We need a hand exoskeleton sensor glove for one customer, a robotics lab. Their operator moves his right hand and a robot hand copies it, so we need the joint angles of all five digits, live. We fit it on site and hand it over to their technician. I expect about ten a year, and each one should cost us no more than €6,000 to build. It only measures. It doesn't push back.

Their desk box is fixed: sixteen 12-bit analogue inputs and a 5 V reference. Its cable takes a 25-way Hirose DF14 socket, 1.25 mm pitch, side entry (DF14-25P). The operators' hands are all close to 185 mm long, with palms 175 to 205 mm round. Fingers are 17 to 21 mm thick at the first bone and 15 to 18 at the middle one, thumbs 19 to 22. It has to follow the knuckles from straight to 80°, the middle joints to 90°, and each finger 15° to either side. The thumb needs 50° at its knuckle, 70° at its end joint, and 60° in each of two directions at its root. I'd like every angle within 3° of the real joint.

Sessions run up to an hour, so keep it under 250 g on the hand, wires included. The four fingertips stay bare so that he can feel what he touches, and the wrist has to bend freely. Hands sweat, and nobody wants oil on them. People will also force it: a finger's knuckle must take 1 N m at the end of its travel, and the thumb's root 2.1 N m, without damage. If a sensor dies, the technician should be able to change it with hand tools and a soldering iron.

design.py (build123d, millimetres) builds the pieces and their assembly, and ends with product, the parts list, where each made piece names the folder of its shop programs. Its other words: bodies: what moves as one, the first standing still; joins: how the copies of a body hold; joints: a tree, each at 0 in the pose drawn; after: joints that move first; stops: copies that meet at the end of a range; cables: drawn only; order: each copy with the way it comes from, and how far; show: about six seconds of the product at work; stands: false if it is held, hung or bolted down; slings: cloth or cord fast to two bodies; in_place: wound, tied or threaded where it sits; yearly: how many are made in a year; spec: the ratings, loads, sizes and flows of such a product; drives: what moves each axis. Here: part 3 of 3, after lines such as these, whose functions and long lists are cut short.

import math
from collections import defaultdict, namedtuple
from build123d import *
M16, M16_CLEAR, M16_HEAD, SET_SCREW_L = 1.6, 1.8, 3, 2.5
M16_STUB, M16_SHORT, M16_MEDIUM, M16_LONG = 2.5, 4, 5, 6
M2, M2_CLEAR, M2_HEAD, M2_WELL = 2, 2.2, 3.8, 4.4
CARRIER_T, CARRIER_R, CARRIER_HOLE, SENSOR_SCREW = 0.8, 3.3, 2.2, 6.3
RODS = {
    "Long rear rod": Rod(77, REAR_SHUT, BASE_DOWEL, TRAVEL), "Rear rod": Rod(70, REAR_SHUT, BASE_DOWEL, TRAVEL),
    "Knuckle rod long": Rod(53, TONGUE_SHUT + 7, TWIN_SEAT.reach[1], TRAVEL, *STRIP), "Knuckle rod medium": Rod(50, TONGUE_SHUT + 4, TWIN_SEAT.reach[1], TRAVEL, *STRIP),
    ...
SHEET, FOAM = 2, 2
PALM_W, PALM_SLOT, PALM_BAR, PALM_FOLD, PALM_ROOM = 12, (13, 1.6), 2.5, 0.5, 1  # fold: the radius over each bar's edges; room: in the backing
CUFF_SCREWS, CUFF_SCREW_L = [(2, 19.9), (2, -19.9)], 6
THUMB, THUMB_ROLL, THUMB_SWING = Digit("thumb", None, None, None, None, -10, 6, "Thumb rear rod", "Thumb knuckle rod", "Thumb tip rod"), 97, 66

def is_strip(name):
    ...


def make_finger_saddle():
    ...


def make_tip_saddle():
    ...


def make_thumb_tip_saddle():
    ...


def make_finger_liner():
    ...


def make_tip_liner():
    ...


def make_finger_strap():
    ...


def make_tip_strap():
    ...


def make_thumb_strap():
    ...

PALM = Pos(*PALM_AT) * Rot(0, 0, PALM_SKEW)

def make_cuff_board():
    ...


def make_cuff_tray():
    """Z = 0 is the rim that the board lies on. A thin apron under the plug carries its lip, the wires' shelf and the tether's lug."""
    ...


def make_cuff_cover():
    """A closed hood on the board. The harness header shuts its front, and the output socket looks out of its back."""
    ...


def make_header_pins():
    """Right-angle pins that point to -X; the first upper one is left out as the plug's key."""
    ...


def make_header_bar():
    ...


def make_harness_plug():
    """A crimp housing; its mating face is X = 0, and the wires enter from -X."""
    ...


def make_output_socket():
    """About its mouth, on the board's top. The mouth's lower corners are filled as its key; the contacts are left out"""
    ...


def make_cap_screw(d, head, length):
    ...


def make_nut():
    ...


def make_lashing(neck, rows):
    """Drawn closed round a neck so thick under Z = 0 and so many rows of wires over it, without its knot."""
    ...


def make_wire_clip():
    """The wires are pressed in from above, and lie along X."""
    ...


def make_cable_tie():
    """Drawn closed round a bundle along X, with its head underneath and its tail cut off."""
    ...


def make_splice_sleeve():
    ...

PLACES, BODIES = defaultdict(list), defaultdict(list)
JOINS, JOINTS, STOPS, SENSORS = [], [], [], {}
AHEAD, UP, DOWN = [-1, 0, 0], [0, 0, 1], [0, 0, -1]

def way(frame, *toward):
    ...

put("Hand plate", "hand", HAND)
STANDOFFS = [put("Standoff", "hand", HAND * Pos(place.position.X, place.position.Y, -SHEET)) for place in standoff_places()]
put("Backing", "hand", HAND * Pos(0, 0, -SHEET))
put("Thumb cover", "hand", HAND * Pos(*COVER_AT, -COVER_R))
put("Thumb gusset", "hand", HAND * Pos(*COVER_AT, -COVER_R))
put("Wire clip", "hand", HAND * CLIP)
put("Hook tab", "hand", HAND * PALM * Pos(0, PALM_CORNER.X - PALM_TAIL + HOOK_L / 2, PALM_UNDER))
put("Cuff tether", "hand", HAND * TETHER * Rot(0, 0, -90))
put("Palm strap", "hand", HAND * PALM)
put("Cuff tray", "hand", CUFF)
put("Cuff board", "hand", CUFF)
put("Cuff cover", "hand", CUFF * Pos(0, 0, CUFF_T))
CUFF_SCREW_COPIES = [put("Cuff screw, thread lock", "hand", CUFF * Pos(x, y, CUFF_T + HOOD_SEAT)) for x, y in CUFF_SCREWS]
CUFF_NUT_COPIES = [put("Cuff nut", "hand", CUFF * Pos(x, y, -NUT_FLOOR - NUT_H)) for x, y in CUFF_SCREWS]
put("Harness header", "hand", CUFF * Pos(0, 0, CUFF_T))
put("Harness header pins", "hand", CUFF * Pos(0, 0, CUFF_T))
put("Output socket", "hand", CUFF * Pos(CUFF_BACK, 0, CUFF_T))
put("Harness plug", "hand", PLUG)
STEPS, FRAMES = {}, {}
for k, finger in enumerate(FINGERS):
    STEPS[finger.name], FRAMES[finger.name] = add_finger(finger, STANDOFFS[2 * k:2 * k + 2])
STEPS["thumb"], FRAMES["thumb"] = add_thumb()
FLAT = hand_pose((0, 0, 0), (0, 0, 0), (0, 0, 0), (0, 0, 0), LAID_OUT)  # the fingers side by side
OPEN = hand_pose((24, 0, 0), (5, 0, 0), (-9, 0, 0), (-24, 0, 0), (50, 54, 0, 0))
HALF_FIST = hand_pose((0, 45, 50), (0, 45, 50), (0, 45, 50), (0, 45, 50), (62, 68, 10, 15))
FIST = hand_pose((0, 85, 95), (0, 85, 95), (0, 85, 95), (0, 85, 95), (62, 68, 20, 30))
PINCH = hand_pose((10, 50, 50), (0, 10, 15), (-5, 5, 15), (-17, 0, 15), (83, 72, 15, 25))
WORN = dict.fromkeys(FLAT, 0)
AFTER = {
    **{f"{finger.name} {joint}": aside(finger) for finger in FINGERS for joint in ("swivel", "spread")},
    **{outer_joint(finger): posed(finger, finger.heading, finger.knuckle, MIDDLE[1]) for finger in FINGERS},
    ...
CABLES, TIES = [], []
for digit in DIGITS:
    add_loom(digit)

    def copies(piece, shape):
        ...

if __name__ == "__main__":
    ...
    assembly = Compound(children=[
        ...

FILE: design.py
        *copies("Guide screw", make_cap_screw(M16, M16_HEAD, M16_LONG)),  # Guide screw
        *copies("Finger saddle", make_finger_saddle()),  # Finger saddle
        *copies("Tip saddle", make_tip_saddle()),  # Tip saddle

        *copies("Thumb tip saddle", make_thumb_tip_saddle()),  # Thumb tip saddle
        *copies("Finger liner", make_finger_liner()),  # Finger liner
        *copies("Tip liner", make_tip_liner()),  # Tip liner
        *copies("Finger strap", make_finger_strap()),  # Finger strap
        *copies("Tip strap", make_tip_strap()),  # Tip strap
        *copies("Thumb strap", make_thumb_strap()),  # Thumb strap
        *copies("Cuff tray", make_cuff_tray()),  # Cuff tray
        *copies("Cuff board", make_cuff_board()),  # Cuff board
        *copies("Cuff cover", make_cuff_cover()),  # Cuff cover
        *copies("Cuff screw, thread lock", make_cap_screw(M2, M2_HEAD, CUFF_SCREW_L)),  # Cuff screw, thread lock
        *copies("Cuff nut", make_nut()),  # Cuff nut
        *copies("Harness header", make_header_bar()),  # Harness header
        *copies("Harness header pins", make_header_pins()),  # Harness header pins
        *copies("Output socket", make_output_socket()),  # Output socket
        *copies("Harness plug", make_harness_plug()),  # Harness plug
        *copies("Cable tie", make_cable_tie()),  # Cable tie
        *copies("Splice sleeve", make_splice_sleeve()),  # Splice sleeve
        *copies("Lead lashing", make_lashing(CARRIER_T, 1)),  # Lead lashing
        *copies("Loom lashing", make_lashing(SHEET, 2)),  # Loom lashing
        *copies("Wire clip", make_wire_clip()),  # Wire clip
    ])


def made(material, finish, *pieces):
    return {piece: {"folder": piece.lower().replace(" ", "_"), "material": material, "finish": finish} for piece in pieces}


ROD_ALUMINIUM, SHEET_ALUMINIUM, ACETAL, STAINLESS = "aluminium 7075-T6", "aluminium 5052-H32", "acetal (POM)", "stainless steel 420"
SENSOR = "rotary position sensor, sealed potentiometer 10k linear, 6 mm size, 6.4 x 6.4 x 2, hollow D rotor 1.8, 220 degrees"
HEADER = "pin header 2x13, 2.54 mm pitch, angled, one pin out as key"
LACING = "waxed polyester lacing cord 0.4, 45 N, tied with a clove hitch"
A2 = {"material": "stainless steel A2", "finish": "stainless steel"}  # against sweat
SPRING_PIN = {"material": STAINLESS, "finish": "stainless steel"}

product = {
    "name": "Hand exoskeleton sensor glove",
    "yearly": 10,
    "pieces": {
        **made(SHEET_ALUMINIUM, "black anodised", "Hand plate"),
        **made("foam", "black foam", "Backing", "Thumb cover", "Thumb pad"),  # soft foam rubber faced with stretch knit
        **made("foam", "#c9a27c foam", "Finger liner", "Tip liner"),
        **made("fabric", "black fabric", "Cuff tether", "Palm strap", "Hook tab", "Thumb base strap", "Thumb gusset"),  # webbing, loop tape, hook tape, two-sided tape and stretch knit
        **made(ROD_ALUMINIUM, "#eeeaea anodised aluminium", *[rod for rod in RODS if rod != THUMB.rear_rod and not is_strip(rod)]),
        **made(ROD_ALUMINIUM, "black anodised", THUMB.rear_rod, "Thumb bracket", "Thumb link", "Thumb arm"),
        **made("stainless steel 304", "stainless steel", "Wire post"),
        **made(STAINLESS, "stainless steel", *filter(is_strip, RODS), "Knuckle link", "Pivot pin", "Long pivot pin", "Thumb pivot pin", "Thumb end pivot pin"),  # bar as sold, quenched and tempered to a yield of 600
        **made(ACETAL, "white plastic", "Rear guide", "Twin guide", "Tip guide", "Twin cheek", "Tip floor"),  # with 20% of PTFE
        **made(ACETAL, "black plastic", "Guide base", "Front guide", "Thumb guide", "Thumb floor", "Thumb tip guide", "Thumb tip floor"),  # with 20% of PTFE
        **made(ACETAL, "black plastic", "Height shim"),
        **made("PA12", "#dcc3a8 plastic", "Finger saddle", "Tip saddle", "Thumb tip saddle"),
        **made("fabric", "#c9a27c fabric", "Finger strap", "Tip strap", "Thumb strap"),
        **made("PA12", "black plastic", "Cuff tray", "Cuff cover"),
        **made("FR4", "black plastic", "Sensor board", "Cuff board"),
        "Standoff": {"bought": "STANDOFF M3x5", **A2},
        "Bracket screw": {"bought": "ISO7380 M3x4", **A2, "finish": "blackened steel"},
        "Swivel screw, thread lock": {"bought": "ISO7380 M3x4", **A2, "finish": "blackened steel"},
        "Cuff screw, thread lock": {"bought": "ISO4762 M2x6", **A2, "finish": "blackened steel"},
        "Cuff nut": {"bought": "ISO4032 M2", **A2},
        "Sensor screw, thread lock": {"bought": "ISO4762 M1.6x4", **A2},
        "Link screw, thread lock": {"bought": "ISO4762 M1.6x2.5", **A2},
        "Arm screw": {"bought": "ISO4762 M1.6x5", **A2, "finish": "blackened steel"},
        "Block screw": {"bought": "ISO4762 M1.6x4", **A2},
        "Cheek screw": {"bought": "ISO4762 M1.6x5", **A2},
        "Guide screw": {"bought": "ISO4762 M1.6x6", **A2},
        "Set screw, thread lock": {"bought": "ISO4026 M1.6x2.5", **A2},
        "Stop dowel": {"bought": "ISO2338 1.2x4", **A2},
        "Strip dowel": {"bought": "ISO2338 1.2x2", **A2},
        "Hinge stop pin": {"bought": "slotted spring pin ISO 8752 1.5 x 8, heavy duty, stainless steel 420, 1.58 kN", **SPRING_PIN, "grams": 0.066},
        "Long stop pin": {"bought": "slotted spring pin ISO 8752 2 x 10, heavy duty, stainless steel 420, 2.82 kN", **SPRING_PIN, "grams": 0.146},
        "Bush": {"bought": "flanged plain bush 2 x 3.5 x 2, flange 5, plastic", "material": "filled pa6 with solid lubricant", "finish": "dark grey plastic", "grams": 0.03},
        "Large bush": {"bought": "flanged plain bush 3 x 4.5 x 3, flange 7.5, plastic", "material": "filled pa6 with solid lubricant", "finish": "dark grey plastic", "grams": 0.07},
        "Angle sensor": {"bought": SENSOR, "material": "glass-filled pbt", "finish": "nickel", "grams": 0.2},  # in a metal can; its three terminals lie under it, undrawn
        "Sensor rotor": {"bought": SENSOR, "material": "glass-filled pbt", "finish": "black plastic", "grams": 0.03},
        "Harness header": {"bought": HEADER, "material": "pa6 or pbt, glass-filled", "finish": "black plastic", "grams": 0.5},
        "Harness header pins": {"bought": HEADER, "material": "brass, tin plated", "finish": "tin", "grams": 1.6},
        "Output socket": {"bought": "socket Hirose DF14-25P-1.25H, 25 ways, 1.25 mm pitch, side entry, keyed, 1 A", "material": "pa6 or pbt, glass-filled", "finish": "black plastic", "grams": 0.6},
        "Harness plug": {"bought": "crimp plug 2x13, 2.54 mm pitch, keyed, 25 socket contacts 3 A", "material": "pa6", "finish": "black plastic", "grams": 4.5},
        "Cable tie": {"bought": "cable tie 1.8 x 71, nylon, 36 N", "material": "pa66", "finish": "black plastic", "grams": 0.05},
        "Splice sleeve": {"bought": "heat-shrink sleeve 4.8 / 2.4 x 6 over two insulated wire splices", "material": "polyolefin", "finish": "black plastic", "grams": 0.05},
        "Lead lashing": {"bought": LACING, "material": "polyester cord", "finish": "black fabric", "grams": 0.01},
        "Loom lashing": {"bought": LACING, "material": "polyester cord", "finish": "black fabric", "grams": 0.01},
        "Wire clip": {"bought": "self-adhesive wire clip, oval base 7 x 10, for a bundle of 3, nylon", "material": "pa66", "finish": "white plastic", "grams": 0.2},
    },
    "bodies": dict(BODIES),
    "joins": [*JOINS, *[[standoff, "Hand plate-1", "press"] for standoff in STANDOFFS],
              ["Backing-1", "Hand plate-1", "glue"], ["Wire clip-1", "Hand plate-1", "glue"],
              ["Thumb cover-1", "Hand plate-1", "glue"], ["Thumb cover-1", "Thumb base strap-1", "sew"], ["Thumb gusset-1", "Thumb cover-1", "sew"], ["Thumb gusset-1", "Thumb link-1", "glue"],
              ["Hook tab-1", "Palm strap-1", "sew"], ["Palm strap-1", "Hand plate-1", "tie"],  # wound round both bars and closed by the hook tab
              ["Harness header pins-1", "Cuff board-1", "solder"], ["Output socket-1", "Cuff board-1", "solder"],
              ["Harness plug-1", "Harness header pins-1", "press"]],  # held by its contacts' springs and the tray's lip
    "joints": [{**joint, "after": {name: value for name, value in AFTER[joint["name"]].items() if value and name != joint["name"]}} if joint["name"] in AFTER else joint for joint in JOINTS],
    "stops": STOPS,
    "slings": [["Thumb cover-1", "hand", "thumb arm"], ["Thumb gusset-1", "hand", "thumb link"]],  # they fold and stretch with the web
    # One rail: 5 V, 8 mA, from the converter's reference in the desk box, through the output socket and a 100 mA resettable fuse on the cuff board.
    # Each finger takes 1.5 mA for its three 10k tracks, and the thumb 2 mA for four, over a yellow supply and a black return wire (32 AWG, contacts 1 A and 3 A).
    # Each of the 16 wipers has a yellow wire from its board to the harness plug, a 100 nF filter and a pin of the output socket, which leads to a 12-bit input.
    # There is no motor, brake or fan, and so no stop circuit. The desk box and its cable are left out.
    # Each digit's loom is crimped, spliced and tested on the bench, and goes on with its sensors. The arches stand free, and their points are listed on the hand only to draw them;
    # ties and sleeves are drawn round, at one size
    "cables": CABLES,
    "order": [
        {"put": ["Hand plate-1"]},
        {"put": STANDOFFS, "from": DOWN, "travel": 6},
        {"put": ["Backing-1"], "from": DOWN, "travel": 20},
        {"put": ["Wire clip-1"], "from": UP, "travel": 5},
        {"put": ["Palm strap-1"], "in_place": "threaded"},  # its short end is sewn back round the thumb side's bar
        {"put": ["Hook tab-1"], "from": way(PALM, 1, 0, 0), "travel": PALM_W + 2},
        *[one for name in ("thumb", "index", "middle", "ring", "little") for one in STEPS[name]],
        {"put": ["Thumb cover-1"], "path": [[-3, -3, 1], [-20, -20, 1]]},  # glued along its hem with contact adhesive, and sewn to the strap
        {"put": ["Thumb gusset-1"], "path": [[-3, -3, 1], [-20, -20, 1]]},
        {"group": "cuff", "steps": [
            {"put": ["Cuff board-1"]},
            {"put": ["Harness header-1", "Harness header pins-1"], "from": UP, "travel": 8},
            {"put": ["Output socket-1"], "from": UP, "travel": 8},
            {"put": ["Harness plug-1"], "from": AHEAD, "travel": 7},
            {"put": ["Cuff tray-1"], "from": DOWN, "travel": 8},
            {"put": CUFF_NUT_COPIES, "from": DOWN, "travel": 5},
            {"put": ["Cuff cover-1"], "from": UP, "travel": 10},
            {"put": CUFF_SCREW_COPIES, "from": UP, "travel": 8}]},
        {"put": ["@cuff"], "from": UP, "travel": 20},
        {"put": ["Cuff tether-1"], "in_place": "threaded"},  # through both slots, and sewn into a closed loop
        {"put": TIES, "in_place": "tied"},
    ],
    "show": [{"move": OPEN, "seconds": 0.8}, {"move": FLAT, "seconds": 1}, {"move": HALF_FIST, "seconds": 0.7}, {"move": FIST, "seconds": 0.8},
             {"move": HALF_FIST, "seconds": 0.7}, {"move": PINCH, "seconds": 1.1}, {"move": WORN, "seconds": 0.9}],
    "drives": [],  # the wearer moves every axis
    "stands": False,  # it is worn
    "spec": {
        "grams": 180,  # estimated as a budget of 210 less its 30 of wires, which are drawn but not weighed
        "volts": 5,
        "loads": [{"joint": "middle knuckle", "newton_metres": 1},  # a digit's 21 N on its strap against a stop, on the longest lever
                  {"joint": "thumb roll", "newton_metres": 2.1}, {"joint": "thumb swing", "newton_metres": 2.1}],
    },
}
